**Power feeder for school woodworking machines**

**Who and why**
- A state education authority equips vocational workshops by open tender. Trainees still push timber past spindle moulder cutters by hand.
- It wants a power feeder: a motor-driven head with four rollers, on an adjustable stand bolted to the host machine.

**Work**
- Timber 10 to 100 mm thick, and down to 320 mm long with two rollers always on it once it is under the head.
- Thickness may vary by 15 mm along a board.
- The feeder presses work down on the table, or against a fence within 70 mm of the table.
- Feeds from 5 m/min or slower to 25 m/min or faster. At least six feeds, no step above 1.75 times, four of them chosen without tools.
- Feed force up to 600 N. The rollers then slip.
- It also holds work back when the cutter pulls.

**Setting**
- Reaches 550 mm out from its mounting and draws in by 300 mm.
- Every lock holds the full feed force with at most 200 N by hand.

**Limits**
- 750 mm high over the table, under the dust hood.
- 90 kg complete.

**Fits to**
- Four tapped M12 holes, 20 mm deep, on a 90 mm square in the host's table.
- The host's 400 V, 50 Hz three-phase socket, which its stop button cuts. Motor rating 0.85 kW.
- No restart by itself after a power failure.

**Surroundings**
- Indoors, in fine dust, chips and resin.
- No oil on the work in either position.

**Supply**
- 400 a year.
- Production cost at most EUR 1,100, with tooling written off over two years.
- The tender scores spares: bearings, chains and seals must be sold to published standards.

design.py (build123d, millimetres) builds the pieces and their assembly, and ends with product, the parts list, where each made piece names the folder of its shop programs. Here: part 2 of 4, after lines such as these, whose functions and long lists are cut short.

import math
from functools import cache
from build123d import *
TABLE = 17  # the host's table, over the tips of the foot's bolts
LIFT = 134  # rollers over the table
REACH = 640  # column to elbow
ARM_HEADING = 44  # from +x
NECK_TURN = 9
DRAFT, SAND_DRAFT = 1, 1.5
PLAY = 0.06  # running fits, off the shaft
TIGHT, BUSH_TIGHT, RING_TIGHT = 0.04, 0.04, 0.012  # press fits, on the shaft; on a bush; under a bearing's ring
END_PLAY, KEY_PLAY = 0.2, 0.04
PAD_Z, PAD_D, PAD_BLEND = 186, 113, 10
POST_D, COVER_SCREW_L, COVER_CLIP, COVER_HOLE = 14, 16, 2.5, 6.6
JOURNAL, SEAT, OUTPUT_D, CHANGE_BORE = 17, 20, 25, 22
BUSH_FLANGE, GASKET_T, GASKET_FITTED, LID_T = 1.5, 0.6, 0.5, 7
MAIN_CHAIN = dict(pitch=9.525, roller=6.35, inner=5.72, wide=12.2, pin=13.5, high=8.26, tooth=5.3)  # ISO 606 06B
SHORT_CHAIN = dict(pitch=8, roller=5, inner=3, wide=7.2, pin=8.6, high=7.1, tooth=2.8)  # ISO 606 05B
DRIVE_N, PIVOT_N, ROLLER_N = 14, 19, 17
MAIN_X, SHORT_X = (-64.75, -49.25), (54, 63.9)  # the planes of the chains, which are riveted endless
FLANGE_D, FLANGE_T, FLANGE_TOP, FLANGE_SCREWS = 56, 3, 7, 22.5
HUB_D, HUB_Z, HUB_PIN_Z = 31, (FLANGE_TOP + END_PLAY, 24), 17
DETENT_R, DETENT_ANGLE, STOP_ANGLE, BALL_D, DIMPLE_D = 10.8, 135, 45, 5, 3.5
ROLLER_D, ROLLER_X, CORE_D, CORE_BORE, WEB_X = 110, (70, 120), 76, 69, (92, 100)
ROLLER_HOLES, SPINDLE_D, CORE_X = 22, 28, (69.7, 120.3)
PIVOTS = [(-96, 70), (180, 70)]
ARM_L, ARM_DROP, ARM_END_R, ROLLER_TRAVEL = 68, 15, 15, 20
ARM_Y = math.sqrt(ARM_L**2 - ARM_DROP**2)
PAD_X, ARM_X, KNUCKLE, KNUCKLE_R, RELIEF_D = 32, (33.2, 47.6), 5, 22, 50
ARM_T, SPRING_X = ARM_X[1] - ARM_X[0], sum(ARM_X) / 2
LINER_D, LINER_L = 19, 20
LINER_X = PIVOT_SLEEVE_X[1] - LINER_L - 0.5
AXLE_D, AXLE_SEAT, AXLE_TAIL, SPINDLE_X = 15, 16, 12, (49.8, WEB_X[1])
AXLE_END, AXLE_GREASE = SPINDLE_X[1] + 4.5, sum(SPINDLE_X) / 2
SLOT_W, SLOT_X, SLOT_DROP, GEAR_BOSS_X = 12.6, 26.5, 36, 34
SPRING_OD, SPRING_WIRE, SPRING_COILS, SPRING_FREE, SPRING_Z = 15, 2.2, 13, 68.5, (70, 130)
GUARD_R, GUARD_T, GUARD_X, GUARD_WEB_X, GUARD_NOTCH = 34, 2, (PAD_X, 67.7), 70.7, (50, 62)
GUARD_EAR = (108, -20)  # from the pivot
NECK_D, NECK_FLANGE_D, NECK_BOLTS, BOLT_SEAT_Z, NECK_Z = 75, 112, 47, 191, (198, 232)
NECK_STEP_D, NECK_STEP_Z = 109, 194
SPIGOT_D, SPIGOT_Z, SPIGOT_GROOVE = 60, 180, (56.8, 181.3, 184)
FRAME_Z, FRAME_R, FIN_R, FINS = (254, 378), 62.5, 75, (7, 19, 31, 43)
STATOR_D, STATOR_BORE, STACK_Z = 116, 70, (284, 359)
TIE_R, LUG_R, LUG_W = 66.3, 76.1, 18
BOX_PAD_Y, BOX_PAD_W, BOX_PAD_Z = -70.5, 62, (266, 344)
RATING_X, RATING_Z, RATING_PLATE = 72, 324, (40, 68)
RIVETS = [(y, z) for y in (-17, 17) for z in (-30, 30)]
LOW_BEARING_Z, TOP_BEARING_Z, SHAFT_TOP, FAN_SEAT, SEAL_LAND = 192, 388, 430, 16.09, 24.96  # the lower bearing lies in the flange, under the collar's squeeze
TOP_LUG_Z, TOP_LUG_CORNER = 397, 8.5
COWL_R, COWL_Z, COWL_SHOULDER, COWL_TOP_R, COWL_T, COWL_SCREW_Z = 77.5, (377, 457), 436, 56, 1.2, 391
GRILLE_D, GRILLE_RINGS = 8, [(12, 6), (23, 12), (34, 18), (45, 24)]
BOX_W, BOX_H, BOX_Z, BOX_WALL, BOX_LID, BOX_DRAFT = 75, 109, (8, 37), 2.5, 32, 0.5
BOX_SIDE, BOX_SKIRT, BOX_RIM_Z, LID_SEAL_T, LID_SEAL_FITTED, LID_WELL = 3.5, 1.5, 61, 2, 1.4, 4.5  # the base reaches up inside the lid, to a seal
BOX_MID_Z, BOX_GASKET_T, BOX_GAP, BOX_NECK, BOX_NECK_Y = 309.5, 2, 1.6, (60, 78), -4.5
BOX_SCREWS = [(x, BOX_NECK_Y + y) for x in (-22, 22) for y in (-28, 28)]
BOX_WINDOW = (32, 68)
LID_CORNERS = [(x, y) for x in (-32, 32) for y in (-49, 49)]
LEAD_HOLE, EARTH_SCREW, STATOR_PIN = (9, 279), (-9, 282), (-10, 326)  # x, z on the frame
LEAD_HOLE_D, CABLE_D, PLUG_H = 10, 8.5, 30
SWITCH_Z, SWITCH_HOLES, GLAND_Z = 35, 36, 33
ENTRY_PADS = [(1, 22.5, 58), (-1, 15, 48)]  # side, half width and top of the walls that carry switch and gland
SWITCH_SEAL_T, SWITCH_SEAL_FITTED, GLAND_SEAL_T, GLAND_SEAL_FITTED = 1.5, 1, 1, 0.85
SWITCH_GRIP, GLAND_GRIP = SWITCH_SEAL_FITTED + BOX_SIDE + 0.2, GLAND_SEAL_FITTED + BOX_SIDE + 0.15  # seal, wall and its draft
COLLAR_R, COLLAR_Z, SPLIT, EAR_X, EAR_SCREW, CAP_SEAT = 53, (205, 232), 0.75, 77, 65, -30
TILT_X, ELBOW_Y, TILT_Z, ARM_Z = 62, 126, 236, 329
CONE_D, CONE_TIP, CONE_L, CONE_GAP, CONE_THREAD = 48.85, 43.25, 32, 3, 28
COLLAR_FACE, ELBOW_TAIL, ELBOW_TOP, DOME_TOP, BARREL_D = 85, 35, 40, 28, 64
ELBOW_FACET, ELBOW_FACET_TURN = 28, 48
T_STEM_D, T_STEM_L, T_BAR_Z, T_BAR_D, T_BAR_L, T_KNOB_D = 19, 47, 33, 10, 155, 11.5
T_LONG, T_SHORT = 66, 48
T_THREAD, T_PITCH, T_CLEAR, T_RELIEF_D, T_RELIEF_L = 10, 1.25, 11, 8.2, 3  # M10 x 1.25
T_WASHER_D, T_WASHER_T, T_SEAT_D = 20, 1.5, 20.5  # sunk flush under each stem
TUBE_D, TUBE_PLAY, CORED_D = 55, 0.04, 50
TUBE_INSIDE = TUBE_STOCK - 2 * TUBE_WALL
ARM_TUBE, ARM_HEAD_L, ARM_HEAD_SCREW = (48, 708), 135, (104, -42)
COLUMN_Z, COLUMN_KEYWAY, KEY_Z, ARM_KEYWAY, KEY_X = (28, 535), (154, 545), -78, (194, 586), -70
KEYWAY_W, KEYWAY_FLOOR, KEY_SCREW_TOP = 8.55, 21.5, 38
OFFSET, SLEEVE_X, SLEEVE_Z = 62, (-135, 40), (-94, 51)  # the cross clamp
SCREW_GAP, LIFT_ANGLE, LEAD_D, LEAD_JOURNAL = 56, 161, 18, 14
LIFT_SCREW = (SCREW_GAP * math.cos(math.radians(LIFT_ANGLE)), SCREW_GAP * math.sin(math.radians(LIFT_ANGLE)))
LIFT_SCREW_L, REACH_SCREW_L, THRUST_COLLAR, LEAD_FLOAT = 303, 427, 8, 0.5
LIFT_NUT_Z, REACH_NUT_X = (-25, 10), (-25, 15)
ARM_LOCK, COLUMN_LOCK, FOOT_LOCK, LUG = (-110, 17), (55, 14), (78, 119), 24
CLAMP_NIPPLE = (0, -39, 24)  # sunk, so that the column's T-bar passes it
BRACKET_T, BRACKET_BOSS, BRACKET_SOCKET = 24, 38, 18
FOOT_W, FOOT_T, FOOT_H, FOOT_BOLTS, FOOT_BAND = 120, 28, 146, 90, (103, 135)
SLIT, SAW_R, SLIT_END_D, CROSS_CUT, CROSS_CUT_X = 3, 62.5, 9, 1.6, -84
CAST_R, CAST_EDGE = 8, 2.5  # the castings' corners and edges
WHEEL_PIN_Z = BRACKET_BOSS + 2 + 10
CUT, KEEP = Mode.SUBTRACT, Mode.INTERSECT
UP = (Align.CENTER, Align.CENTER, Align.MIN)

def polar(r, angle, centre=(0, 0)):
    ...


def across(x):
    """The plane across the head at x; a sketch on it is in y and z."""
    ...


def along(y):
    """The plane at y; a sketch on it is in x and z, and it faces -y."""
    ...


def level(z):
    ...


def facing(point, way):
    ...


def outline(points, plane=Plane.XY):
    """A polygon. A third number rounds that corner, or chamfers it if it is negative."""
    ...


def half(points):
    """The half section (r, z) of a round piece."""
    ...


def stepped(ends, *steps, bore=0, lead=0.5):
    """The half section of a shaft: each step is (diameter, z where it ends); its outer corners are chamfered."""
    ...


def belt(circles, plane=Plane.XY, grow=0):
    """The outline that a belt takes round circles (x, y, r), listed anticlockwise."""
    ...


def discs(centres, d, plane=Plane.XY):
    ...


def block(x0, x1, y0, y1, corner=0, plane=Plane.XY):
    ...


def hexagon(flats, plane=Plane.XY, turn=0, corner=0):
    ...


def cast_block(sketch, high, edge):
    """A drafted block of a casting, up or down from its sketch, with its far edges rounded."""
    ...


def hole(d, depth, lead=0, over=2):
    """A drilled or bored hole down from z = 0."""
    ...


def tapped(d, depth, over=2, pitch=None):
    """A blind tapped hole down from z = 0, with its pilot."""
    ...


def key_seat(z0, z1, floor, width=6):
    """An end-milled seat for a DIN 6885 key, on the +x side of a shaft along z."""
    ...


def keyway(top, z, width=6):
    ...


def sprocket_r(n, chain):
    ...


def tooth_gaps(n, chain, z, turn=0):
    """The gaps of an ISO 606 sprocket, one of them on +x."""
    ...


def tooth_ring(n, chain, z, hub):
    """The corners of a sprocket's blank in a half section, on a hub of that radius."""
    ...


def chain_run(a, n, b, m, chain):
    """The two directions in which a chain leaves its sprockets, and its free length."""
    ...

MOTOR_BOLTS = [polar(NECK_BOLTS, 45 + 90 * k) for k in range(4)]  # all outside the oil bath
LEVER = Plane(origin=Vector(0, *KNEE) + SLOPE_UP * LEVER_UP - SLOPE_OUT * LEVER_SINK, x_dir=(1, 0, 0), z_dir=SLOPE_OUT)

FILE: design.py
def make_roller_axle():
    clip = SPINDLE_X[1] + END_PLAY + 1
    with BuildPart() as axle:
        revolve(stepped(SLOT_X + 0.8, (AXLE_TAIL, ARM_X[0] + 0.2), (AXLE_SEAT + TIGHT, ARM_X[1]), (24, SPINDLE_X[0] - END_PLAY), (AXLE_D - PLAY, clip), (14.3, clip + 1.1), (AXLE_D - PLAY, AXLE_END)), Axis.Z)
        with Locations((0, 0, AXLE_END)):
            add([hole(6, 8), hole(5, 34)], mode=CUT)  # M6 for the nipple, and the grease way
        extrude(discs([(0, AXLE_GREASE)], 3, across(0)), 10, mode=CUT)
    return axle.part


def spindle(row):
    z0, z1 = SPINDLE_X
    with BuildPart() as part:
        revolve(half([(JOURNAL / 2, z0, -0.5), (SPINDLE_D / 2, z0), *tooth_ring(ROLLER_N, SHORT_CHAIN, SHORT_X[row], SPINDLE_D / 2), (SPINDLE_D / 2, WEB_X[0] - 10), (29, WEB_X[0] - 10, -0.5), (29, WEB_X[0], -0.5),
                      (SPINDLE_D / 2 - 0.03, WEB_X[0]), (SPINDLE_D / 2 - 0.03, z1, -1), (JOURNAL / 2, z1, -0.5)]), Axis.Z)
        extrude(tooth_gaps(ROLLER_N, SHORT_CHAIN, SHORT_X[row]), 2, both=True, mode=CUT)
        extrude(discs([(-ROLLER_HOLES, 0), (ROLLER_HOLES, 0)], 8, level(WEB_X[0])), -10, mode=CUT)  # tapped through
    return part.part


def make_inner_spindle():
    return spindle(0)


def make_outer_spindle():
    return spindle(1)


@cache
def core_casting():
    (z0, z1), (w0, w1), r = CORE_X, WEB_X, CORE_BORE / 2
    with BuildPart() as core:
        revolve(half([(0, w0), (r - 0.8, w0, 2), (r, z0), (CORE_D / 2, z0), (CORE_D / 2, z1), (r, z1), (r - 0.9, w1 - 3, 2), (0, w1 - 3)]), Axis.Z)
        extrude(discs([(0, 0)], 38, level(w1 - 3)), 3, taper=5)
        extrude(discs([polar(ROLLER_HOLES, 90 * k) for k in range(4)], 17, level(w1 - 3)), 3, taper=5)
        for k in range(4):
            extrude(belt([(*polar(ROLLER_HOLES, 90 * k), 2), (*polar(r, 90 * k), 2)], level(w1 - 3)), 2, taper=5)  # ribs
    return core.part


def make_roller_core():
    with BuildPart() as core:
        add(core_casting())
        with Locations((0, 0, WEB_X[1])):
            add(hole(SPINDLE_D, 10), mode=CUT)
        extrude(discs([polar(ROLLER_HOLES, 90 * k) for k in range(4)], 8.5, level(WEB_X[0])), 10, mode=CUT)
    return core.part


def make_roller_tread():
    """z = 0 is its middle."""
    side = (ROLLER_X[1] - ROLLER_X[0]) / 2
    with BuildPart() as tread:
        revolve(half([(CORE_D / 2, -side), (ROLLER_D / 2, -side, 1.5), (ROLLER_D / 2, side, 1.5), (CORE_D / 2, side)]), Axis.Z)
    return tread.part


def guard_outline(z, inset=0):
    """Round a pair's two chains, wherever its arms stand; the pivot is the origin."""
    top = ROLLER_TRAVEL - ARM_DROP
    return belt([(x, y, GUARD_R) for x, y in ((-ARM_Y, -ARM_DROP), (ARM_Y, -ARM_DROP), (ARM_L, top), (-ARM_L, top))], level(z), -inset)


def guard_notch():
    """The way for the springs, at the back of the upper wall."""
    (x, z), low = GUARD_NOTCH, GUARD_NOTCH[1] - PIVOTS[0][1]
    with BuildPart() as notch:
        extrude(outline([(low, GUARD_X[0]), (low + 4, x), (80, x), (80, GUARD_X[0])], across(0)), 160, both=True)
    return notch.part


def roller_room(z, gap=3):
    """What a pair's rollers sweep, and the gap round it."""
    with BuildSketch(level(z)) as sketch:
        for side in (-1, 1):
            add(belt([(side * ARM_Y, -ARM_DROP, ROLLER_D / 2 + gap), (side * ARM_Y, ROLLER_TRAVEL - ARM_DROP, ROLLER_D / 2 + gap)]))
    return sketch.sketch


def make_chain_guard():
    """It goes on over the chains and the spindles' flanges. The rollers close its front, and a web the waist between them."""
    (z0, z1), high, ears = GUARD_X, GUARD_WEB_X - GUARD_X[0], [(side * GUARD_EAR[0], GUARD_EAR[1]) for side in (-1, 1)]
    with BuildPart() as guard:
        extrude(guard_outline(z0), high + GUARD_T, taper=DRAFT)
        extrude(belt([(*p, 7) for p in ears], level(z0)), GUARD_T + 0.5, taper=DRAFT)
        extrude(guard_outline(z0, GUARD_T), high, taper=DRAFT, mode=CUT)
        extrude(roller_room(z1), 10, taper=-3, mode=CUT)
        add(guard_notch(), mode=CUT)
        extrude(discs([(0, 0)], 9.5, level(GUARD_WEB_X)), GUARD_T, mode=CUT)  # for the pivot's nipple
        extrude(discs(ears, 5.5, level(z0)), 3, mode=CUT)
    return guard.part


def coil(outer, wire, length):
    with BuildPart() as spring:
        revolve(half([(outer / 2 - wire, 0), (outer / 2, 0), (outer / 2, length), (outer / 2 - wire, length)]), Axis.Z)
    return spring.part


def make_roller_spring():
    return coil(SPRING_OD, SPRING_WIRE, SPRING_Z[1] - SPRING_Z[0])


BALL_Z = FLANGE_TOP + math.sqrt(BALL_D**2 - DIMPLE_D**2) / 2
DETENT_SPRING = (BALL_Z + math.sqrt(BALL_D**2 - 3.4**2) / 2, HUB_Z[0] + 14)


def make_detent_spring():
    return coil(4.8, 0.7, DETENT_SPRING[1] - DETENT_SPRING[0])


# ---- Motor
def fin_outline(z):
    """Parallel fins, and the pad for the switch box. The frame is extruded, not die-cast"""
    with BuildSketch(level(z)) as sketch:
        Circle(FRAME_R)
        for at, turn in [(s * y, t) for y in FINS for s in (-1, 1) for t in (0, 180)] + [(s * y, 90) for y in FINS[:3] for s in (-1, 1)]:
            root, tip = math.sqrt(FRAME_R**2 - at**2) - 3, math.sqrt(FIN_R**2 - at**2)
            add(outline([(root, at - 2), (tip, at - 1.2, 0.8), (tip, at + 1.2, 0.8), (root, at + 2)]), rotation=turn)
        add(block(-BOX_PAD_W / 2, BOX_PAD_W / 2, BOX_PAD_Y, -30, 1))
        add([block(55, RATING_X + 0.5, y - 3, y + 3, 0.8) for y, _ in RIVETS[::2]])  # two fins are thickened for the rivets
        Circle(STATOR_D / 2, mode=CUT)
        add(discs([(0, -TIE_R)], 5.5), mode=CUT)
    return sketch.sketch


PAD_SLOTS = [(0, 10, -FRAME_R), (-13, 9, -FRAME_R), (13, 9, -FRAME_R), (-25, 9, -60), (25, 9, -60)]  # x, width, floor
PAD_GROOVE, PAD_STEP_Y = (BOX_PAD_Z[1], BOX_PAD_Z[1] + 8), -FRAME_R - 0.1
FRAME_TURNED = [(FRAME_R + 0.5, FRAME_Z[0]), (FRAME_R + 0.5, FRAME_Z[0] + 3), (FIN_R + 0.5, FRAME_Z[0] + 10), (FIN_R + 0.5, FRAME_Z[1] - 16), (FIN_R - 3, FRAME_Z[1] - 2), (FRAME_R + 0.5, FRAME_Z[1] - 2), (FRAME_R + 0.5, FRAME_Z[1])]


@cache
def make_motor_frame():
    with BuildPart() as frame:
        extrude(fin_outline(FRAME_Z[0]), FRAME_Z[1] - FRAME_Z[0])
        revolve(half([(STATOR_D / 2, FRAME_Z[0], -0.5), *FRAME_TURNED, (STATOR_D / 2, FRAME_Z[1], -0.5)]), Axis.Z, mode=KEEP)
        for x, width, floor in PAD_SLOTS:  # stubs of fins above the pad
            extrude(block(x - width / 2, x + width / 2, BOX_PAD_Z[1] + 2, 400, 4.2, along(floor - 0.1)), 12, mode=CUT)
        extrude(block(-40, 40, *PAD_GROOVE, plane=along(PAD_STEP_Y)) + block(-40, 40, FRAME_Z[0], BOX_PAD_Z[0], plane=along(PAD_STEP_Y)), 12, mode=CUT)  # the pad stands proud
        extrude(block(-23, 23, RATING_Z - 36, RATING_Z + 36, plane=across(RATING_X)), 5, mode=CUT)
        extrude(discs([(y, RATING_Z + z) for y, z in RIVETS], 2, across(RATING_X)), -6, mode=CUT)
        extrude(discs([LEAD_HOLE], LEAD_HOLE_D, along(BOX_PAD_Y)) + discs([STATOR_PIN], 4, along(BOX_PAD_Y)), -20, mode=CUT)
        with Locations(*[facing((x, BOX_PAD_Y, BOX_MID_Z + z), (0, -1, 0)) for x, z in BOX_SCREWS], facing((EARTH_SCREW[0], BOX_PAD_Y, EARTH_SCREW[1]), (0, -1, 0))):
            add(tapped(4, 8), mode=CUT)
    return frame.part


def lug_gaps(z, core, corner=6.5):
    """What is milled from a shield's rim to leave its four lugs."""
    with BuildSketch(level(z)) as lugs:
        Circle(core)
        Rectangle(200, LUG_W)
        Rectangle(LUG_W, 200)
        fillet([v for v in lugs.vertices() if math.hypot(v.X, v.Y) < core + 1], corner)
    with BuildSketch(level(z)) as sketch:
        Circle(LUG_R + 5)
        add(lugs.sketch_local, mode=CUT)
    return sketch.sketch


SHIELD_R, SHIELD_LUG_R, SHIELD_LUG_Z, SHIELD_SPIGOT, TOP_SEAT = 64, 73.3, 244, STATOR_D / 2 - 0.05, (40 + RING_TIGHT) / 2
NECK_SHIELD = [(18, SPIGOT_Z + 8), (20, SPIGOT_Z + 8), (20, SPIGOT_Z, -0.5), (SPIGOT_D / 2 - 0.03, SPIGOT_Z, -0.5), (SPIGOT_D / 2 - 0.03, SPIGOT_GROOVE[1]), (SPIGOT_GROOVE[0] / 2, SPIGOT_GROOVE[1]), (SPIGOT_GROOVE[0] / 2, SPIGOT_GROOVE[2]),
               (SPIGOT_D / 2 - 0.03, SPIGOT_GROOVE[2]), (SPIGOT_D / 2 - 0.03, PAD_Z), (NECK_FLANGE_D / 2, PAD_Z, -0.5), (NECK_FLANGE_D / 2, NECK_STEP_Z), (NECK_STEP_D / 2, NECK_STEP_Z), (NECK_STEP_D / 2, NECK_Z[0], -0.5),
               (NECK_D / 2 - 0.04, NECK_Z[0]), (NECK_D / 2 - 0.04, NECK_Z[1]), (SHIELD_R - 1, NECK_Z[1], 11), (SHIELD_R - 1, SHIELD_LUG_Z), (SHIELD_LUG_R, SHIELD_LUG_Z), (SHIELD_LUG_R, FRAME_Z[0]),
               (SHIELD_SPIGOT, FRAME_Z[0]), (SHIELD_SPIGOT, FRAME_Z[0] + 4, -0.5), (54, FRAME_Z[0] + 4), (54, NECK_Z[1] + 8, 5), (28, NECK_Z[1] + 8, -1), (28, LOW_BEARING_Z + 22), (26, LOW_BEARING_Z + 20.5),
               (26, LOW_BEARING_Z + 17.15), (27.5, LOW_BEARING_Z + 17.15), (27.5, LOW_BEARING_Z + 15), (26, LOW_BEARING_Z + 15), (26, LOW_BEARING_Z), (22.5, LOW_BEARING_Z), (22.5, LOW_BEARING_Z - 2), (18, LOW_BEARING_Z - 2)]
BOLT_POCKET_D, BOLT_POCKET_R = 48, 62.3


def make_neck_shield():
    with BuildPart() as shield:
        revolve(half(NECK_SHIELD), Axis.Z)
        extrude(lug_gaps(SHIELD_LUG_Z, SHIELD_R), 15, mode=CUT)
        extrude(discs([polar(TIE_R, 90 * k) for k in range(4)], 5, level(SHIELD_LUG_Z)), 15, mode=CUT)  # tapped through
        extrude(discs([polar(BOLT_POCKET_R, 45 + 90 * k) for k in range(4)], BOLT_POCKET_D, level(BOLT_SEAT_Z)), 8, mode=CUT)
        extrude(discs(MOTOR_BOLTS, 9, level(PAD_Z)), 8, mode=CUT)
    return shield.part


TOP_SHIELD = [(9.5, TOP_BEARING_Z + 14), (TOP_SEAT, TOP_BEARING_Z + 14), (TOP_SEAT, TOP_BEARING_Z - 1, -0.5), (54, TOP_BEARING_Z - 1, 3), (54, FRAME_Z[1] - 4), (SHIELD_SPIGOT, FRAME_Z[1] - 4, -0.5), (SHIELD_SPIGOT, FRAME_Z[1]),
              (LUG_R, FRAME_Z[1]), (LUG_R, TOP_LUG_Z), (30, TOP_LUG_Z, 3), (26, TOP_BEARING_Z + 18, 2), (9.5, TOP_BEARING_Z + 18)]


def make_top_shield():
    with BuildPart() as shield:
        revolve(half(TOP_SHIELD), Axis.Z)
        extrude(lug_gaps(FRAME_Z[1], FRAME_R, TOP_LUG_CORNER), 25, mode=CUT)
        extrude(discs([polar(TIE_R, 90 * k) for k in range(4)], 5.5, level(FRAME_Z[1])), 25, mode=CUT)
        with Locations(*[facing((*polar(LUG_R, 90 * k), COWL_SCREW_Z), (*polar(1, 90 * k), 0)) for k in range(4)]):
            add(hole(4, LUG_R - TIE_R), mode=CUT)  # tapped through into the tie bolt's hole
    return shield.part


GRILLE = [polar(r, 360 * k / n) for r, n in GRILLE_RINGS for k in range(n)]


def cowl_corners(inset):
    shift = inset * math.tan(math.radians(22.5))
    return [(0, COWL_Z[1] - inset), (COWL_TOP_R + 1 - shift, COWL_Z[1] - inset, 8 - inset), (COWL_R - inset, COWL_SHOULDER + 0.5 - shift, 7 - inset), (COWL_R - inset, COWL_Z[0])]


def make_fan_cowl():
    with BuildPart() as cowl:
        revolve(half(cowl_corners(0) + cowl_corners(COWL_T)[::-1]), Axis.Z)
        extrude(discs(GRILLE, GRILLE_D, level(COWL_Z[1])), -3, mode=CUT)
        for z, d in ((COWL_SCREW_Z, 4.5), (COWL_Z[0] + 3, 7)):
            with Locations(*[facing((*polar(COWL_R, 90 * k), z), (*polar(1, 90 * k), 0)) for k in range(4)]):
                add(hole(d, 3), mode=CUT)
    return cowl.part


def box_outline(z, inset=0):
    w, h = BOX_W / 2 - inset, BOX_H / 2 - inset
    return block(-w, w, -h, h, 5.5 - inset, level(z))


def neck_outline(z, inset=0):
    w, h = BOX_NECK[0] / 2 - inset, BOX_NECK[1] / 2 - inset
    return block(-w, w, BOX_NECK_Y - h, BOX_NECK_Y + h, 4 - inset, level(z))


def box_window(z):
    w, h = BOX_WINDOW[0] / 2, BOX_WINDOW[1] / 2
    return block(-w, w, BOX_NECK_Y - h, BOX_NECK_Y + h, 3, level(z))


def box_wall(side, z):
    """On the box's top (1) or bottom (-1), level with the seam."""
    return Location((0, side * BOX_H / 2, z), (-side * 90, 0, 0))


def entry_pads(gap=0):
    """Where the base's wall stands through the lid's skirt, whole round the switch and the gland."""
    with BuildPart() as pads:
        for side, w, top in ENTRY_PADS:
            shape = [(-w - gap - 1.2, BOX_Z[1]), (w + gap + 1.2, BOX_Z[1]), (w + gap, top + gap, 2), (-w - gap, top + gap, 2)]
            extrude(outline(shape, along(side * (BOX_H / 2 - 1))), 2, both=True)
    return pads.part


def switch_screws():
    return [box_wall(1, SWITCH_Z) * place for place in GridLocations(SWITCH_HOLES, SWITCH_HOLES, 2, 2)]


@cache
def box_moulding():
    floor, seam = BOX_Z[0] + BOX_WALL, BOX_Z[1]
    with BuildPart() as box:
        extrude(box_outline(seam), BOX_RIM_Z - seam, taper=BOX_DRAFT)
        add(entry_pads(), mode=KEEP)
        extrude(box_outline(seam, BOX_SKIRT + 0.15), BOX_RIM_Z - seam, taper=BOX_DRAFT)
        extrude(box_outline(seam), BOX_Z[0] - seam, taper=BOX_DRAFT)
        extrude(neck_outline(BOX_Z[0]), -BOX_Z[0], taper=DRAFT)
        with BuildPart(mode=CUT):
            extrude(box_outline(BOX_RIM_Z, BOX_SIDE - (BOX_RIM_Z - seam) * math.tan(math.radians(BOX_DRAFT))), floor - BOX_RIM_Z, taper=BOX_DRAFT)
            extrude(discs(LID_CORNERS, 7, level(BOX_RIM_Z)), -BOX_RIM_Z, taper=-BOX_DRAFT, mode=CUT)
        extrude(neck_outline(floor, BOX_WALL), -BOX_Z[0], taper=DRAFT, mode=CUT)
        extrude(box_window(0), BOX_WALL, mode=CUT)
        extrude(discs(BOX_SCREWS, 4.5), BOX_WALL, mode=CUT)
        extrude(discs(LID_CORNERS, 2.9, level(BOX_RIM_Z)), -15, taper=BOX_DRAFT, mode=CUT)
        extrude(discs(LID_CORNERS, 4.8, level(BOX_Z[0])), BOX_RIM_Z - BOX_Z[0] - 17.5, taper=BOX_DRAFT, mode=CUT)
    return box.part


def box_holes():
    return [(box_wall(1, SWITCH_Z), 10), (box_wall(-1, GLAND_Z), 20.3), *((place, 4.5) for place in switch_screws())]


def make_switch_box():
    with BuildPart() as box:
        add(box_moulding())
        for place, d in box_holes():
            add(place * hole(d, BOX_SIDE + 1), mode=CUT)
    return box.part


def make_switch_box_lid():
    """Its skirt stops on the base at the seam, and its ledge then squeezes the seal on the base's rim."""
    seam, front, ledge = BOX_Z[1], BOX_Z[1] + BOX_LID, BOX_RIM_Z + LID_SEAL_FITTED
    with BuildPart() as lid:
        extrude(box_outline(seam), BOX_LID, taper=BOX_DRAFT)
        fillet(lid.edges().group_by(Axis.Z)[-1], 1)
        extrude(box_outline(seam, BOX_SKIRT), ledge - seam, taper=BOX_DRAFT, mode=CUT)
        with BuildPart(mode=CUT):
            extrude(box_outline(ledge, BOX_SIDE + 0.3), front - BOX_WALL - ledge, taper=BOX_DRAFT)
            extrude(discs(LID_CORNERS, 10.4, level(ledge)), BOX_LID, taper=-BOX_DRAFT, mode=CUT)
        extrude(block(-15, 15, -36, 36, 4, level(front)), -0.5, mode=CUT)
        extrude(discs(LID_CORNERS, 7.4, level(front)), -LID_WELL, taper=BOX_DRAFT, mode=CUT)
        extrude(discs(LID_CORNERS, 3.9, level(ledge)), BOX_WALL, mode=CUT)
        add(entry_pads(0.15), mode=CUT)
    return lid.part


def make_lid_seal():
    """Closed-cell foam, stuck into the lid"""
    with BuildPart() as seal:
        with BuildSketch():
            add(box_outline(0, BOX_SKIRT + 0.3))
            add(box_outline(0, BOX_SKIRT + 3.5), mode=CUT)
            add(discs(LID_CORNERS, 10) & box_outline(0, BOX_SKIRT + 0.3))
            add(discs(LID_CORNERS, 3.5), mode=CUT)
        extrude(amount=LID_SEAL_T)
    return seal.part


def make_switch_seal():
    """Closed-cell foam under the switch's plate"""
    with BuildPart() as seal:
        extrude(block(-22.5, 22.5, -22.5, 22.5, 2), SWITCH_SEAL_T)
        extrude(discs([(0, 0)], 12), SWITCH_SEAL_T, mode=CUT)
        extrude(discs(GridLocations(SWITCH_HOLES, SWITCH_HOLES, 2, 2).locations, 4.5), SWITCH_SEAL_T, mode=CUT)
    return seal.part


def make_box_gasket():
    with BuildPart() as gasket:
        extrude(neck_outline(0, 0.5), BOX_GASKET_T)
        extrude(box_window(0), BOX_GASKET_T, mode=CUT)
        extrude(discs(BOX_SCREWS, 4.5), BOX_GASKET_T, mode=CUT)
    return gasket.part


# ---- Swivels
CONE_SLOPE = (CONE_D - CONE_TIP) / 2 / CONE_L


def male_cone():
    """On its shoulder at z = 0, with the thread for the T-screw."""
    with BuildPart() as cone:
        revolve(half([(0, 0), (CONE_D / 2 + CONE_GAP * CONE_SLOPE, 0), (CONE_TIP / 2, CONE_GAP + CONE_L, -1), (0, CONE_GAP + CONE_L)]), Axis.Z)
        with Locations((0, 0, CONE_GAP + CONE_L)):
            add(tapped(T_THREAD, CONE_THREAD, pitch=T_PITCH), mode=CUT)
    return cone.part


def cone_socket(length):
    """From its mouth at z = 0, with the hole for the T-screw and the seat for its washer."""
    deep, seat = CONE_L + 3, length - T_WASHER_T
    with BuildPart() as socket:
        revolve(half([(0, 0), (CONE_D / 2 + 0.9, 0), (CONE_D / 2 - CONE_SLOPE, 1), (CONE_D / 2 - deep * CONE_SLOPE, deep), (T_CLEAR / 2, deep), (T_CLEAR / 2, seat), (T_SEAT_D / 2, seat), (T_SEAT_D / 2, length), (0, length)]), Axis.Z)
    return socket.part


def collar_outline(z, side, ear, radius=COLLAR_R):
    with BuildSketch(level(z)) as sketch:
        Circle(radius)
        add(block(-EAR_X, EAR_X, -ear, ear, 6))
        fillet([v for v in sketch.vertices() if abs(math.hypot(v.X, v.Y) - radius) < 0.01 and abs(abs(v.Y) - ear) < 0.01], 8)
        add(block(-100, 100, -2 * side, 100 * side), mode=KEEP)
    return sketch.sketch


def oval(y, x, wide, below, above):
    with BuildSketch(along(y)) as sketch:
        with BuildLine():
            for high, start in ((above, 0), (below, 180)):
                EllipticalCenterArc((x, TILT_Z), wide, high, start_angle=start, arc_size=180)
        make_face()
    return sketch.sketch


@cache
def collar_casting():
    """It parts at the height of the tilt axis."""
    with BuildPart() as collar:
        extrude(collar_outline(TILT_Z, 1, 21), COLLAR_Z[0] - TILT_Z, taper=SAND_DRAFT)
        extrude(outline([(20, 10), (EAR_X - 3, 10), (EAR_X, 36, 10), (60, 62, 8), (20, 56, 8)], level(TILT_Z)), COLLAR_Z[0] - TILT_Z, taper=4)
        loft([oval(14, 57, 19, 29, 1), oval(66, TILT_X, 30, 30, 30), oval(COLLAR_FACE, TILT_X, 30, 30, 30)], ruled=True)
    return collar.part


def collar_clearing(z):
    """Room for the motor's lugs and fins to turn."""
    with BuildSketch(level(z)) as sketch:
        Circle(FIN_R + 2)
        add(block(-95, 95, -10, 24))
    return sketch.sketch


def make_neck_collar():
    with BuildPart() as collar:
        add(collar_casting())
        extrude(collar_clearing(COLLAR_Z[1]), 50, mode=CUT)
        extrude(discs([(0, 0)], NECK_D, level(COLLAR_Z[0] - 1)), 40, mode=CUT)
        split(bisect_by=along(SPLIT), keep=Keep.BOTTOM)
        with Locations(facing((TILT_X, COLLAR_FACE, TILT_Z), (0, 1, 0))):
            add(male_cone())
        with Locations(facing((EAR_SCREW, SPLIT, sum(COLLAR_Z) / 2), (0, -1, 0))):
            add(tapped(8, 18), mode=CUT)
        with Locations(facing((-EAR_SCREW, SPLIT, sum(COLLAR_Z) / 2), (0, -1, 0))):
            add(hole(8, 22), mode=CUT)  # tapped through
    return collar.part


@cache
def cap_casting():
    middle, high = sum(COLLAR_Z) / 2, (COLLAR_Z[1] - COLLAR_Z[0]) / 2 - 0.3
    with BuildPart() as cap:
        extrude(collar_outline(middle, -1, 2 - CAP_SEAT), high, both=True, taper=SAND_DRAFT)
        with BuildPart():  # the rib
            revolve(half([(45, middle - 5), (COLLAR_R + 4, middle - 3.5, 2), (COLLAR_R + 4.3, middle), (COLLAR_R + 4, middle + 3.5, 2), (45, middle + 5)]), Axis.Z)
            split(bisect_by=along(-10))
        for side in (-1, 1):  # it runs out into a boss round each screw
            loft([discs([(side * x, middle)], size, along(y)) for x, y, size in ((EAR_SCREW - 1, CAP_SEAT + 6, 24), (EAR_SCREW, CAP_SEAT - 5, 20), (EAR_SCREW, CAP_SEAT - 6, 2))], ruled=True)
            extrude(outline([(side * 30, CAP_SEAT - 18), (side * 30, CAP_SEAT), (side * EAR_SCREW, CAP_SEAT), (side * (EAR_SCREW - 8), CAP_SEAT - 5.5)], level(middle)), 4, both=True, taper=12)
    return cap.part


def make_collar_cap():
    with BuildPart() as cap:
        add(cap_casting())
        extrude(discs([(0, 0)], NECK_D, level(COLLAR_Z[0] - 1)), 40, mode=CUT)
        split(bisect_by=along(-SPLIT))
        with Locations(*[facing((x, CAP_SEAT, sum(COLLAR_Z) / 2), (0, -1, 0)) for x in (-EAR_SCREW, EAR_SCREW)]):
            add([hole(15, 0, over=8), hole(9, 32)], mode=CUT)
    return cap.part


ELBOW_MOUTH = COLLAR_FACE + CONE_GAP - ELBOW_Y


@cache
def elbow_casting():
    r = BARREL_D / 2
    with BuildPart() as elbow:
        revolve(outline([(0, ELBOW_MOUTH), (r - 2, ELBOW_MOUTH), (r - 2, 3, 6), (14, ELBOW_TAIL), (0, ELBOW_TAIL)]), Axis.Y)
        with BuildPart():
            revolve(half([(0, -18), (15, -18), (r, 6, 8), (r, ELBOW_TOP - 9), (r + 2, ELBOW_TOP - 7), (r + 2, ELBOW_TOP), (0, ELBOW_TOP)]), Axis.Z)
            for turn in (-ELBOW_FACET_TURN, ELBOW_FACET_TURN):  # two facets, which lead to the T-screw's boss
                facet = outline([(ELBOW_FACET, -20), (ELBOW_FACET + 8, -20), (ELBOW_FACET + 8, 30), (ELBOW_FACET, 22, 3)], across(0))
                add(extrude(facet, 25, both=True, mode=Mode.PRIVATE).rotate(Axis.Z, turn), mode=CUT)
    return elbow.part


def make_elbow():
    with BuildPart() as elbow:
        add(elbow_casting())
        with Locations((0, 0, ELBOW_TOP)):
            add(male_cone())
        with Locations(facing((0, ELBOW_MOUTH, 0), (0, 1, 0))):
            add(cone_socket(ELBOW_TAIL - ELBOW_MOUTH), mode=CUT)
    return elbow.part


DOME_MOUTH = TILT_Z + ELBOW_TOP + CONE_GAP - ARM_Z

def slit(start, end, plane, width=SLIT):
    """The cut of a slitting saw whose centre runs from start to end."""
    return belt([(*start, SAW_R), (*end, SAW_R)], plane.offset(-width / 2))


ARM_HEAD_SLIT, ARM_HEAD_SLIT_END, ARM_HEAD_NOTCH = ((99, -74), (210, -74)), (46, -31), (24, -35)  # the notch: across, and its floor


@cache
def arm_head_casting():
    r = BARREL_D / 2
    with BuildPart() as head:
        extrude(outline([(0, -38.5), (22, -38, 4), (43, 0, 4), (22, 38, 4), (0, 38.5), (-22, 38, 4), (-43, 0, 4), (-22, -38, 4)], across(15)), ARM_HEAD_L - 15)
        revolve(outline([(15, 0), (15, 22), (42, 46), (ARM_HEAD_L - 9, 46), (ARM_HEAD_L - 3, 35), (ARM_HEAD_L, 35), (ARM_HEAD_L, 0)]), Axis.X, mode=KEEP)
        revolve(half([(0, DOME_MOUTH), (r, DOME_MOUTH), (r, 12, 26), (19, DOME_TOP), (0, DOME_TOP)]), Axis.Z)
        extrude(block(80, 127, -36, 36, 8, along(0)), 58, taper=SAND_DRAFT)
    return head.part


def make_arm_head():
    with BuildPart() as head:
        add(arm_head_casting())
        with Locations((0, 0, DOME_MOUTH)):
            add(cone_socket(DOME_TOP - DOME_MOUTH), mode=CUT)
        with Locations(facing((ARM_HEAD_L, 0, 0), (1, 0, 0))):
            add(hole(TUBE_D, ARM_HEAD_L - ARM_TUBE[0]), mode=CUT)
        extrude(slit(*ARM_HEAD_SLIT, Plane.XY), SLIT, mode=CUT)
        extrude(discs([(ARM_HEAD_SLIT_END[0], 0)], SLIT_END_D, along(ARM_HEAD_SLIT_END[1])), 20, mode=CUT)
        extrude(discs([(ARM_HEAD_SLIT_END[0], 0)], ARM_HEAD_NOTCH[0], along(ARM_HEAD_NOTCH[1])), 20, mode=CUT)
        with Locations((*ARM_HEAD_SCREW, 34)):
            add([hole(20, 0, over=8), hole(13, 34), hole(12, 75)], mode=CUT)  # tapped through under the slit
    return head.part


def t_screw(length):
    with BuildPart() as screw:
        revolve(stepped(-length, (T_THREAD, -T_RELIEF_L), (T_RELIEF_D, 0), (T_STEM_D, T_STEM_L), lead=1), Axis.Z)
        extrude(discs([(0, T_BAR_Z)], T_BAR_D + 0.3, across(0)), T_STEM_D, both=True, mode=CUT)
    return screw.part


def make_long_t_screw():
    return t_screw(T_LONG)


def make_short_t_screw():
    return t_screw(T_SHORT)


def t_bar(upset=True):
    """Both ends are necked, and upset into knobs once the bar is through its screw."""
    r, end = T_BAR_D / 2, T_BAR_L / 2
    knob = [(T_KNOB_D / 2, end - 5.5), (T_KNOB_D / 2, end, -1), (0, end)] if upset else [(r, end - 5.8), (r, end + 1.6, -0.5), (0, end + 1.6)]
    top = [(r, end - 20), (3.6, end - 9), (3.6, end - 6.5), *knob]
    with BuildPart() as bar:
        revolve(half([(p[0], -p[1], *p[2:]) for p in top[::-1]] + top), Axis.Z)
    return bar.part


def make_t_bar():
    return t_bar()


# ---- Stand
def tube(ends, way):
    with BuildPart() as part:
        revolve(stepped(ends[0], (TUBE_D - TUBE_PLAY, ends[1]), bore=TUBE_INSIDE, lead=1), Axis.Z)
        extrude(key_seat(*way, KEYWAY_FLOOR, KEYWAY_W), 8, mode=CUT)
    return part.part


def make_arm_tube():
    return tube(ARM_TUBE, ARM_KEYWAY)


def make_column():
    return tube(COLUMN_Z, COLUMN_KEYWAY)


def lock_holes():
    """Down from a lug's face: the washer's seat, clearance as far as the slit, and the thread through the far jaw."""
    return [hole(T_SEAT_D, T_WASHER_T, over=25), hole(T_CLEAR, LUG), hole(T_THREAD, 2 * LUG + 4)]


ARM_SLIT, ARM_SLIT_END, ARM_CROSS_CUT = ((-124, -12), (-210, -12)), -66, ((28, -61.2), (-70, -61.2))
COLUMN_SLIT = ((82, SLEEVE_Z[0] - 70), (82, SLEEVE_Z[1] + 70))  # from end to end
FOOT_SLITS = [((SAW_R, z), (160, z)) for z in (90, 150)]  # under and over the lug, down to the plate


@cache
def clamp_casting():
    """The column runs along z, the arm along x at y = OFFSET; it parts at z = 0."""
    x0, x1 = SLEEVE_X
    with BuildPart() as sleeve:
        extrude(hexagon(78, across(x0), corner=CAST_R), x1 - x0)
        revolve(outline([(x0, 0), (x0, 35), (x0 + 5, 35), (x0 + 11, 47), (x1 - 11, 47), (x1 - 5, 35), (x1, 35), (x1, 0)]), Axis.X, mode=KEEP)
    with BuildPart() as clamp:
        with Locations((0, OFFSET, 0)):
            add(sleeve.part)
        body = [(-38, -25), (-25, -38), (25, -38), (38, -25), (38, 25), (25, 38), (-38, 38)]
        band = [(-41, -22), (-21, -42), (22, -42), (41, -LUG - 1), (68, -LUG - 1), (68, LUG + 1), (30, LUG + 1), (30, 45), (-70, 45), (-70, 0), (-41, -8)]
        for corners, high in ((body, SLEEVE_Z[0] + 6), (band, 42), (band, LIFT_NUT_Z[0])):
            add(cast_block(outline([(*p, CAST_R) for p in corners]), high, CAST_EDGE))
        extrude(discs([(0, 0)], 72), SLEEVE_Z[1], taper=SAND_DRAFT)
        extrude(discs([(0, 0)], 73), SLEEVE_Z[0], taper=SAND_DRAFT)
        for side in (-1, 1):  # the jaws of the arm's lock
            add(cast_block(block(-127, -50, 2, 55, 10), side * (LUG + 0.5), CAST_EDGE))
        with BuildPart():  # the boss that is the reach screw's nut
            extrude(block(REACH_NUT_X[0] - 1, 26, 25, OFFSET + 20, 3), -80, taper=SAND_DRAFT)
            extrude(outline([(20, 0), (20, -75), (OFFSET + 22, -75, 22), (OFFSET + 22, 0)], across(-40)), 80, mode=KEEP)
    return clamp.part


def make_cross_clamp():
    with BuildPart() as clamp:
        add(clamp_casting())
        extrude(discs([(0, 0)], TUBE_D, level(SLEEVE_Z[0])), 200, mode=CUT)
        extrude(discs([(OFFSET, 0)], TUBE_D, across(SLEEVE_X[0])), 200, mode=CUT)
        extrude(slit(*ARM_SLIT, Plane.XY), SLIT, mode=CUT)
        extrude(discs([(ARM_SLIT_END, 0)], SLIT_END_D, along(24)), 30, mode=CUT)
        extrude(slit(*ARM_CROSS_CUT, across(CROSS_CUT_X), CROSS_CUT), CROSS_CUT, mode=CUT)  # it frees the lower jaw
        extrude(slit(*COLUMN_SLIT, Plane.XZ), SLIT, mode=CUT)
        with Locations((*ARM_LOCK, LUG), facing((COLUMN_LOCK[0], -LUG, COLUMN_LOCK[1]), (0, -1, 0))):
            add(lock_holes(), mode=CUT)
        extrude(discs([LIFT_SCREW], LEAD_D, level(LIFT_NUT_Z[0])), 40, mode=CUT)  # M18
        extrude(discs([LIFT_SCREW], LEAD_D + 1, level(LIFT_NUT_Z[1])), 40, mode=CUT)
        extrude(discs([(OFFSET, -SCREW_GAP)], LEAD_D, across(-30)), 60, mode=CUT)  # M18
        extrude(discs([(OFFSET, -SCREW_GAP)], LEAD_D + 1, across(REACH_NUT_X[1])), 15, mode=CUT)
        extrude(discs([(0, KEY_Z)], 12, across(-20)), -20, mode=CUT)  # M12 for the key screws
        extrude(discs([(KEY_X, OFFSET)], 12, level(-20)), -20, mode=CUT)
        with Locations(facing(CLAMP_NIPPLE, (0, -1, 0))):
            add([hole(12, 0, over=5), hole(6, 19)], mode=CUT)  # M6 for the nipple
    return clamp.part


@cache
def foot_casting():
    """It parts at x = 0."""
    w = FOOT_W / 2
    with BuildPart() as foot:
        extrude(block(-w - 1, w + 1, -5, FOOT_T + 3, plane=across(0)), w, both=True, taper=SAND_DRAFT)
        extrude(block(-w, w, -w - 1.5, w + 1.5, 20), 40, mode=KEEP)
        fillet([edge for edge in foot.edges() if edge.bounding_box().min.Z > FOOT_T and edge.length < w * 1.5], CAST_EDGE)
        extrude(hexagon(81, level(FOOT_T - 5), 30, CAST_R), FOOT_BAND[0] - FOOT_T + 10, taper=SAND_DRAFT)
        fillet([edge for edge in foot.edges(Select.NEW) if edge.bounding_box().max.Z < FOOT_T + 4], CAST_R / 2)
        with BuildPart():
            extrude(hexagon(82, level(FOOT_BAND[0] - 10), 30, CAST_R), 60)
            revolve(half([(0, FOOT_BAND[0] - 4), (36, FOOT_BAND[0] - 4), (36, FOOT_BAND[0] - 1), (49, FOOT_BAND[0]), (49, FOOT_BAND[1] - 4), (35, FOOT_H), (0, FOOT_H)]), Axis.Z, mode=KEEP)
        with BuildPart():  # the lug, long for leverage; its flanks run into the band's flats without a notch
            extrude(belt([(15, FOOT_LOCK[1] - 1, 20), (*FOOT_LOCK, 15)], across(0)), 42, both=True, taper=SAND_DRAFT)
            extrude(outline([(-38, 10), (38, 10), (41, 22, CAST_R), (LUG + 2, 68, 30), (LUG + 2, 100), (-LUG - 2, 100), (-LUG - 2, 68, 30), (-41, 22, CAST_R)], level(90)), 60, mode=KEEP)
    return foot.part


def make_foot():
    with BuildPart() as foot:
        add(foot_casting())
        with Locations((0, 0, FOOT_H)):
            add([hole(TUBE_D, FOOT_H - COLUMN_Z[0]), hole(CORED_D, FOOT_H)], mode=CUT)
        for cut in FOOT_SLITS:
            extrude(slit(*cut, Plane.YZ), SLIT, mode=CUT)
        with Locations(facing((-LUG, *FOOT_LOCK), (-1, 0, 0))):
            add(lock_holes(), mode=CUT)
        with Locations((0, 0, FOOT_T)):
            with GridLocations(FOOT_BOLTS, FOOT_BOLTS, 2, 2):
                add([hole(20, 0, over=4), hole(13.5, FOOT_T)], mode=CUT)
    return foot.part


@cache
def bracket_casting():
    with BuildPart() as bracket:
        add(cast_block(belt([(0, 0, 36), (SCREW_GAP, 0, 19)]), BRACKET_T, CAST_EDGE))
        extrude(discs([(SCREW_GAP, 0)], 37, level(BRACKET_T - 3)), BRACKET_BOSS - BRACKET_T + 3, taper=SAND_DRAFT)
    return bracket.part


BRACKET_SET_Z, BRACKET_NIPPLE_Z = 9, 17


def make_end_bracket():
    with BuildPart() as bracket:
        add(bracket_casting())
        extrude(discs([(0, 0)], TUBE_D), BRACKET_SOCKET, mode=CUT)
        extrude(discs([(SCREW_GAP, 0)], LEAD_JOURNAL), BRACKET_BOSS, mode=CUT)
        for plane in (along(0), across(0)):
            extrude(discs([(0, BRACKET_SET_Z)], 8, plane), -40, mode=CUT)  # M8 for a set screw
        extrude(discs([(0, BRACKET_NIPPLE_Z)], 6, across(SCREW_GAP)), 25, mode=CUT)  # M6 for the nipple
    return bracket.part


def lead_screw(length):
    """M18 x 2.5; z = 0 is the bracket's face."""
    with BuildPart() as screw:
        revolve(stepped(-THRUST_COLLAR - length, (LEAD_D, -THRUST_COLLAR - LEAD_FLOAT), (LEAD_JOURNAL - PLAY, WHEEL_PIN_Z + 16), lead=1), Axis.Z)
        extrude(discs([(0, WHEEL_PIN_Z)], 5, across(0)), 10, both=True, mode=CUT)
    return screw.part


def make_lift_screw():
    return lead_screw(LIFT_SCREW_L)


def make_reach_screw():
    return lead_screw(REACH_SCREW_L)


def make_thrust_collar():
    with BuildPart() as collar:
        revolve(stepped(0, (24, THRUST_COLLAR), bore=LEAD_JOURNAL), Axis.Z)
    return collar.part


# ---- Bought parts
def ring(bore, outside, length, z=0):
    with BuildPart() as part:
        revolve(half([(bore / 2, z), (outside / 2, z), (outside / 2, z + length), (bore / 2, z + length)]), Axis.Z)
    return part.part


def bearing_ring(bore, outside, width, ball, outer):
    """One ring of a deep-groove bearing; the balls are drawn as a torus in the outer."""
    pitch = (bore + outside) / 4
    with BuildPart() as part:
        add(ring(2 * pitch + 0.6 * ball, outside, width) if outer else ring(bore, 2 * pitch - 0.6 * ball, width))
        with Locations((0, 0, width / 2)):
            Torus(pitch, ball / 2 if outer else ball / 2 + 0.05, mode=Mode.ADD if outer else CUT)
    return part.part


def shank(d, length, head, high, edge):
    return half([(0, -length), (d / 2, -length, -0.1 * d), (d / 2, 0), (head / 2, 0), (head / 2, high, edge), (0, high)])


def cap_screw(d, length):
    """ISO 4762."""
    head, socket = {4: (7, 3), 5: (8.5, 4), 6: (10, 5), 8: (13, 6), 10: (16, 8), 12: (18, 10)}[d]
    with BuildPart() as screw:
        revolve(shank(d, length, head, d, -0.1 * d), Axis.Z)
        extrude(hexagon(socket, level(d)), -0.55 * d, mode=CUT)
    return screw.part


def countersunk_screw(d, length):
    """ISO 10642."""
    with BuildPart() as screw:
        revolve(half([(0, -length), (d / 2, -length, -0.1 * d), (d / 2, -0.62 * d), (1.12 * d, 0), (0, 0)]), Axis.Z)
        extrude(hexagon(2.5), -0.44 * d, mode=CUT)
    return screw.part


def pan_screw(d, length, head=8, high=3.1):
    """ISO 7045, or a tapping screw."""
    with BuildPart() as screw:
        revolve(shank(d, length, head, high, 0.55 * high), Axis.Z)
        for w, h in ((2, 0.4), (0.4, 2)):
            extrude(block(-w, w, -h, h, plane=level(high)), -1.6, mode=CUT)
    return screw.part


def hex_bolt(length):
    """ISO 4017 M8."""
    with BuildPart() as bolt:
        revolve(shank(8, length, 15, 5.3, -0.9), Axis.Z)
        extrude(hexagon(13, level(-length)), length + 6, mode=KEEP)
    return bolt.part


def set_screw(d, length, dog=0):
    with BuildPart() as screw:
        tip = [(4.25, -length), (4.25, dog - length), (d / 2, dog - length)] if dog else [(d / 2, -length, -0.6)]
        revolve(half([(0, -length), *tip, (d / 2, 0), (0, 0)]), Axis.Z)
        extrude(hexagon(d / 2), -0.4 * d, mode=CUT)
    return screw.part


def nut(bore, flats, high):
    with BuildPart() as part:
        extrude(hexagon(flats), high)
        revolve(half([(bore / 2, 0), (flats * 0.58, 0, -0.8), (flats * 0.58, high, -0.8), (bore / 2, high)]), Axis.Z, mode=KEEP)
    return part.part


def pin(d, length):
    with BuildPart() as part:
        revolve(stepped(0, (d, length), lead=0.1 * d), Axis.Z)
    return part.part


def parallel_key(width, high, length, square=False):
    """DIN 6885 A, or B with square ends; it lies along z, its underside at x = 0."""
    with BuildPart() as key:
        extrude(block(-width / 2, width / 2, 0, length, plane=across(0)) if square else key_seat(0, length, 0, width), high)
    return key.part


def shaft_circlip(groove, thick, back, lug, wide, gap, eye):
    """DIN 471, sprung into its groove."""
    inner, side = groove / 2, gap / 2 + wide / 2
    with BuildPart() as clip:
        with BuildSketch() as flat:
            with Locations((0, 0.2 * back)):
                Circle(inner + 0.8 * back)
            with Locations((-side, -0.6 * inner), (side, -0.6 * inner)):
                Rectangle(wide, inner + lug, align=(Align.CENTER, Align.MAX))
            Circle(inner + lug, mode=KEEP)
            Circle(inner, mode=CUT)
            Rectangle(gap, inner + 2 * lug, align=(Align.CENTER, Align.MAX), mode=CUT)
            fillet(flat.vertices(), 0.15 * back)
            down = math.sqrt((inner + lug - eye) ** 2 - side**2)
            with Locations((-side, -down), (side, -down)):
                Circle(eye / 2, mode=CUT)
        extrude(amount=thick)
    return clip.part


def make_neck_circlip():
    """DIN 472 52 x 2, sprung into its groove."""
    outer, back, lug, gap, eye = 27.5, 4.7, 6.7, 7.6, 2.5
    reach, side = outer - lug + eye, gap / 2 + eye
    turn = math.asin(side / reach)
    with BuildPart() as clip:
        with BuildSketch() as flat:
            Circle(outer + back)
            with Locations((0, -0.2 * back)):
                Circle(outer - 0.8 * back, mode=CUT)
            with Locations(Rot(0, 0, math.degrees(turn)) * Pos(-gap / 4, -outer)):
                Rectangle(2 * eye + gap / 2, 2 * lug)
            mirror(about=Plane.YZ)
            Circle(outer, mode=KEEP)
            Rectangle(gap, 2 * outer, align=(Align.CENTER, Align.MAX), mode=CUT)
            fillet(flat.vertices(), 0.2 * back)
            with Locations(*[(x, -reach * math.cos(turn)) for x in (-side, side)]):
                Circle(eye / 2, mode=CUT)
        extrude(amount=2)
    return clip.part


def plain_bush(bore, outside, length):
    with BuildPart() as bush:
        revolve(half([(bore / 2, 0), ((outside + BUSH_TIGHT) / 2, 0, -0.3), ((outside + BUSH_TIGHT) / 2, length, -0.3), (bore / 2, length)]), Axis.Z)
    return bush.part


def make_pivot_liner():
    """It is pressed into its sleeve, and drilled there for the grease."""
    with BuildPart() as liner:
        add(plain_bush(JOURNAL, LINER_D, LINER_L))
        extrude(discs([(0, SPRING_X - LINER_X)], 3, along(0)), -20, mode=CUT)
    return liner.part


def flanged_bush(bore, outside, length, flange):
    """Its flange lies on z = 0, and its body below."""
    with BuildPart() as bush:
        revolve(half([(bore / 2, BUSH_FLANGE - length), ((outside + BUSH_TIGHT) / 2, BUSH_FLANGE - length, -0.3), ((outside + BUSH_TIGHT) / 2, 0), (flange / 2, 0), (flange / 2, BUSH_FLANGE), (bore / 2, BUSH_FLANGE, -0.3)]), Axis.Z)
    return bush.part


def o_ring(bore, cord):
    with BuildPart() as part:
        Torus((bore + cord) / 2, cord / 2)
    return part.part


def make_shaft_seal():
    """25 x 40 x 7, as sold: lip and rim stand into shaft and seat. Its air side is z = 0."""
    with BuildPart() as seal:
        revolve(half([(19.5, 0), (20.1, 0.7), (20.1, 6.3), (19.5, 7), (18, 7), (18, 2), (14.6, 2), (15.2, 5.6), (14.1, 6.6), (12.2, 5), (14, 2), (14, 0)]), Axis.Z)
    return seal.part


def make_grease_nipple():
    with BuildPart() as nipple:
        revolve(half([(1.25, -5.5), (3, -5.5, -0.6), (3, 3), (2.45, 4.4), (2.45, 5.8), (3.25, 6.8), (3.25, 7.9), (1.6, 10.5), (1, 10.5), (1, 9.5), (0, 9.5), (0, 3), (1.25, 3)]), Axis.Z)
        extrude(hexagon(7, turn=30), 3)
        Cylinder(1.25, 3, align=UP, mode=CUT)
        with Locations((0, 0, 9.6)):
            Sphere(0.9)
    return nipple.part


def make_earth_terminal():
    with BuildPart() as lug:
        extrude(outline([(-4, -4, 3.9), (4, -4), (4, 4), (-4, 4, 3.9)]), 1.6)
        loft([block(-4, 4, 0, 1.6, 0.3, across(4)), block(-2.1, 2.1, 0, 4.2, 2, across(7))])
        extrude(discs([(0, 2.1)], 4.2, across(7)), 7)
        extrude(discs([(0, 2.1)], 2.6, across(7)), 7, mode=CUT)
        Cylinder(2.15, 5, mode=CUT)
    return lug.part


def make_lead_grommet():
    with BuildPart() as grommet:
        revolve(half([(3.6, -14), (LEAD_HOLE_D / 2 + 0.15, -14, -0.5), (LEAD_HOLE_D / 2 + 0.15, 0), (6.3, 0), (6.3, 1.5, 0.6), (3.6, 1.5)]), Axis.Z)
    return grommet.part


def make_oil_plug():
    with BuildPart() as plug:
        revolve(shank(16, 12, 21, 3, -0.5), Axis.Z)
        extrude(hexagon(8, level(3)), -7, mode=CUT)
    return plug.part


def make_cover_screw():
    """Its shank is grooved for a clip, which keeps it in the cover and draws the cover off as it is unscrewed."""
    with BuildPart() as screw:
        add(cap_screw(6, COVER_SCREW_L))
        add(ring(4, 7, 0.75, -COVER_CLIP - 0.75), mode=CUT)
    return screw.part


def make_cover_clip():
    """DIN 6799, for a groove of 4."""
    with BuildPart() as clip:
        extrude(discs([(0, 0)], 9) - discs([(0, 0)], 4) - outline([(1, -1.65), (5, -2.4), (5, 2.4), (1, 1.65)]), 0.7)
    return clip.part


def make_plate_rivet():
    """ISO 8746 2 x 5, drawn round over its ridges."""
    with BuildPart() as rivet:
        revolve(half([(0, -5), (1.03, -5, -0.3), (1.03, 0), (1.75, 0), (1.75, 1.2, 1.1), (0, 1.2)]), Axis.Z)
    return rivet.part


def make_lever_grip():
    with BuildPart() as grip:
        revolve(half([(4, 0), (7, 0, 1), (9, 12, 30), (9.5, 42, 0.6), (8.2, 42), (8.2, 40.5), (0, 40.5), (0, 17), (4, 17)]), Axis.Z)
    return grip.part


def make_handwheel():
    """Two spokes, 160 across, with its handle."""
    with BuildPart() as wheel:
        revolve(half([(0, 12), (18, 12), (66, 37), (66, 50), (20, 36), (0, 36)]), Axis.Z)
        extrude(block(-70, 70, -19, 19), 60, mode=KEEP)
        revolve(half([(64, 33, 2), (68.5, 33), (68.5, 38), (75, 38), (75, 33), (80, 33, 3), (77, 54, 7), (64, 54, 4)]), Axis.Z)  # the rim, grooved underneath
        revolve(half([(0, 0), (18.5, 0), (19.5, 36), (0, 36)]), Axis.Z)
        with Locations((68, 0, 50)):
            Cone(7.5, 11, 46, align=UP)
        with Locations((68, 0, 96)):
            Cone(11, 9.5, 24, align=UP)
        Cylinder(LEAD_JOURNAL / 2, 28, align=UP, mode=CUT)
        extrude(discs([(0, 10)], 5, across(0)), 25, both=True, mode=CUT)
    return wheel.part


def make_stator():
    """It is shrunk into the frame, and drilled there for the pin that holds it when the frame is hot."""
    with BuildPart() as stator:
        (z0, z1), back = STACK_Z, STATOR_D / 2 + TIGHT
        revolve(half([(STATOR_BORE / 2, z0), (38, z0), (38, z0 - 22, 5), (51, z0 - 22, 5), (51, z0), (back, z0), (back, z1), (51, z1), (51, z1 + 22, 5), (38, z1 + 22, 5), (38, z1), (STATOR_BORE / 2, z1)]), Axis.Z)
        extrude(discs([STATOR_PIN], 4, along(BOX_PAD_Y)), -19, mode=CUT)
    return stator.part


def make_rotor():
    with BuildPart() as rotor:
        z0, z1 = STACK_Z
        r = STATOR_BORE / 2 - 0.35
        revolve(half([(14, z0), (22, z0), (22, z0 - 9), (r - 1, z0 - 9), (r, z0), (r, z1), (r - 1, z1 + 9), (22, z1 + 9), (22, z1), (14, z1)]), Axis.Z)
    return rotor.part


def make_fan():
    z = TOP_BEARING_Z + 20
    with BuildPart() as fan:
        revolve(half([(8, z), (68, z), (68, z + 2), (13, z + 2), (13, SHAFT_TOP), (8, SHAFT_TOP)]), Axis.Z)
        blade = extrude(outline([(12, z + 1), (68, z + 1), (68, z + 22), (54, z + 34), (30, z + 34), (12, z + 18)], along(1)), 2, mode=Mode.PRIVATE)
        with PolarLocations(0, 7):
            add(blade)
    return fan.part


def make_pivot_chain_wheel():
    """06B, 19 teeth, with hub, keyway and set screw."""
    t = MAIN_CHAIN["tooth"] / 2
    with BuildPart() as sprocket:
        revolve(half([(SEAT / 2, -t), *tooth_ring(PIVOT_N, MAIN_CHAIN, 0, 20)[1:], (20, 25 - t), (SEAT / 2, 25 - t)]), Axis.Z)
        extrude(tooth_gaps(PIVOT_N, MAIN_CHAIN, -t), 2 * t, mode=CUT)
        extrude(keyway(12.8, -t), 25, mode=CUT)
        extrude(discs([(0, 12.5)], 6, across(0)), 25, mode=CUT)
    return sprocket.part


def roller_chain(a, n, turn_a, b, m, turn_b, chain):
    """A closed chain on two sprockets, drawn taut, with its plates as two bands"""
    leave, back, _ = chain_run(a, n, b, m, chain)
    seats = lambda c, k, turn, start, end: [polar(sprocket_r(k, chain), turn + 360 * i / k, c) for i in range(math.ceil((start - turn) * k / 360), math.floor((end - turn) * k / 360) + 1)]
    far, near = seats(b, m, turn_b, leave, back), seats(a, n, turn_a, back, leave + 360)
    run = lambda p, q: [(p[0] + (q[0] - p[0]) * i / count, p[1] + (q[1] - p[1]) * i / count) for count in [round(math.dist(p, q) / chain["pitch"])] for i in range(1, count)]
    pins, wheels = far + run(far[-1], near[0]) + near + run(near[-1], far[0]), [(*a, sprocket_r(n, chain)), (*b, sprocket_r(m, chain))]
    with BuildPart() as links:
        for z in (chain["inner"] / 2, -chain["wide"] / 2):
            with BuildSketch(level(z)):
                add(belt(wheels, grow=chain["high"] / 2))
                add(belt(wheels, grow=-chain["high"] / 2), mode=CUT)
            extrude(amount=(chain["wide"] - chain["inner"]) / 2)
        extrude(discs(pins, chain["roller"] - 0.2), chain["inner"] / 2, both=True)
        extrude(discs(pins, chain["roller"] / 2), chain["pin"] / 2, both=True)
    return links.part


def make_cam_switch_body():
    """Six stages behind a wall of SWITCH_GRIP."""
    with BuildPart() as body:
        extrude(block(-21.5, 21.5, -21.5, 21.5, 4, level(-SWITCH_GRIP)), -18)
        extrude(block(-19, 19, -19, 19, 2, level(-SWITCH_GRIP)), -78)
        for k in range(6):
            extrude(block(-21.5, 21.5, -20, 20, 2, level(-SWITCH_GRIP - 19 - 9.6 * k)), -8.6)
        with Locations((0, 0, -SWITCH_GRIP)):
            add(hole(6, 8), mode=CUT)
            with GridLocations(SWITCH_HOLES, SWITCH_HOLES, 2, 2):
                add(hole(4, 12), mode=CUT)
    return body.part


def make_cam_switch_plate():
    with BuildPart() as part:
        extrude(block(-23, 23, -23, 23, 2), 6)
        extrude(block(-24, 24, -24, 24, 2, level(6)), 6)
        with Locations((0, 0, 12)):
            add(hole(8, 12), mode=CUT)
            with GridLocations(SWITCH_HOLES, SWITCH_HOLES, 2, 2):
                add([hole(4.2, 12), hole(8.4, 9)], mode=CUT)
    return part.part


def make_cam_switch_knob():
    with BuildPart() as knob:
        revolve(stepped(-SWITCH_GRIP - 7, (5.9, 12.2), (29, 17)), Axis.Z)
        extrude(outline([(-17, 16), (19, 16), (9, 33, 1), (-17, 33, 1)], along(5)), 10)
    return knob.part


def make_cable_gland():
    with BuildPart() as gland:
        revolve(half([(0, -9), (10, -9), (10, 7), (11.8, 7), (11.8, 26, 5), (0, 26)]), Axis.Z)
        extrude(hexagon(24), 3)
        extrude(hexagon(24, level(8)), 11)
        extrude(discs([(0, 0)], CABLE_D, level(-9)), 35, mode=CUT)  # tightened on the cable
    return gland.part


def make_mains_plug():
    """CEE 16 A, three phases and earth, with a motor breaker and its knob in the body"""
    with BuildPart() as plug:
        revolve(half([(0, 0), (13, 0, 3), (15, 22), (28, 22), (28, 175), (24.5, 175), (24.5, 212), (22, 212), (22, 178), (0, 178)]), Axis.Z)
        extrude(block(-45, PLUG_H, -38, 38, 8, level(22)), 135)
        extrude(discs([(0, 90)], 36, across(-45)), -14)
        extrude(discs([polar(13, 90 * k) for k in range(4)], 5, level(178)), 30)
        extrude(discs([(0, 0)], CABLE_D), 40, mode=CUT)
    return plug.part


def make_detent_ball():
    with BuildPart() as ball:
        Sphere(BALL_D / 2)
    return ball.part


# ---- Where things stand
HEAD = Pos(0, 0, TABLE + LIFT)
COLLAR = HEAD * Rot(0, 0, NECK_TURN)
ELBOW = COLLAR * Pos(TILT_X, ELBOW_Y, TILT_Z)
ARM = Pos(ELBOW.position.X, ELBOW.position.Y, TABLE + LIFT + ARM_Z) * Rot(0, 0, ARM_HEADING)
CLAMP = ARM * Pos(REACH, -OFFSET, 0)
FOOT = CLAMP * Pos(0, 0, -LIFT - ARM_Z)
TOP_BRACKET = FOOT * Pos(0, 0, COLUMN_Z[1] - BRACKET_SOCKET) * Rot(0, 0, LIFT_ANGLE)
REAR_BRACKET = ARM * Pos(ARM_TUBE[1] - BRACKET_SOCKET, 0, 0) * Rot(0, 90, 0)
BRACKETS = [TOP_BRACKET, REAR_BRACKET]
SCREWS = [TOP_BRACKET * Pos(SCREW_GAP, 0, 0) * Rot(0, 0, -LIFT_ANGLE), REAR_BRACKET * Pos(SCREW_GAP, 0, 0)]
AT_LEVER = HEAD * LEVER.location
BOX = HEAD * Plane(origin=(0, BOX_PAD_Y - BOX_GAP, BOX_MID_Z), x_dir=(1, 0, 0), z_dir=(0, -1, 0)).location
SWITCH, GLAND = BOX * box_wall(1, SWITCH_Z) * Pos(0, 0, SWITCH_SEAL_FITTED), BOX * box_wall(-1, GLAND_Z) * Pos(0, 0, GLAND_SEAL_FITTED)
FLIP = Rot(180, 0, 0)
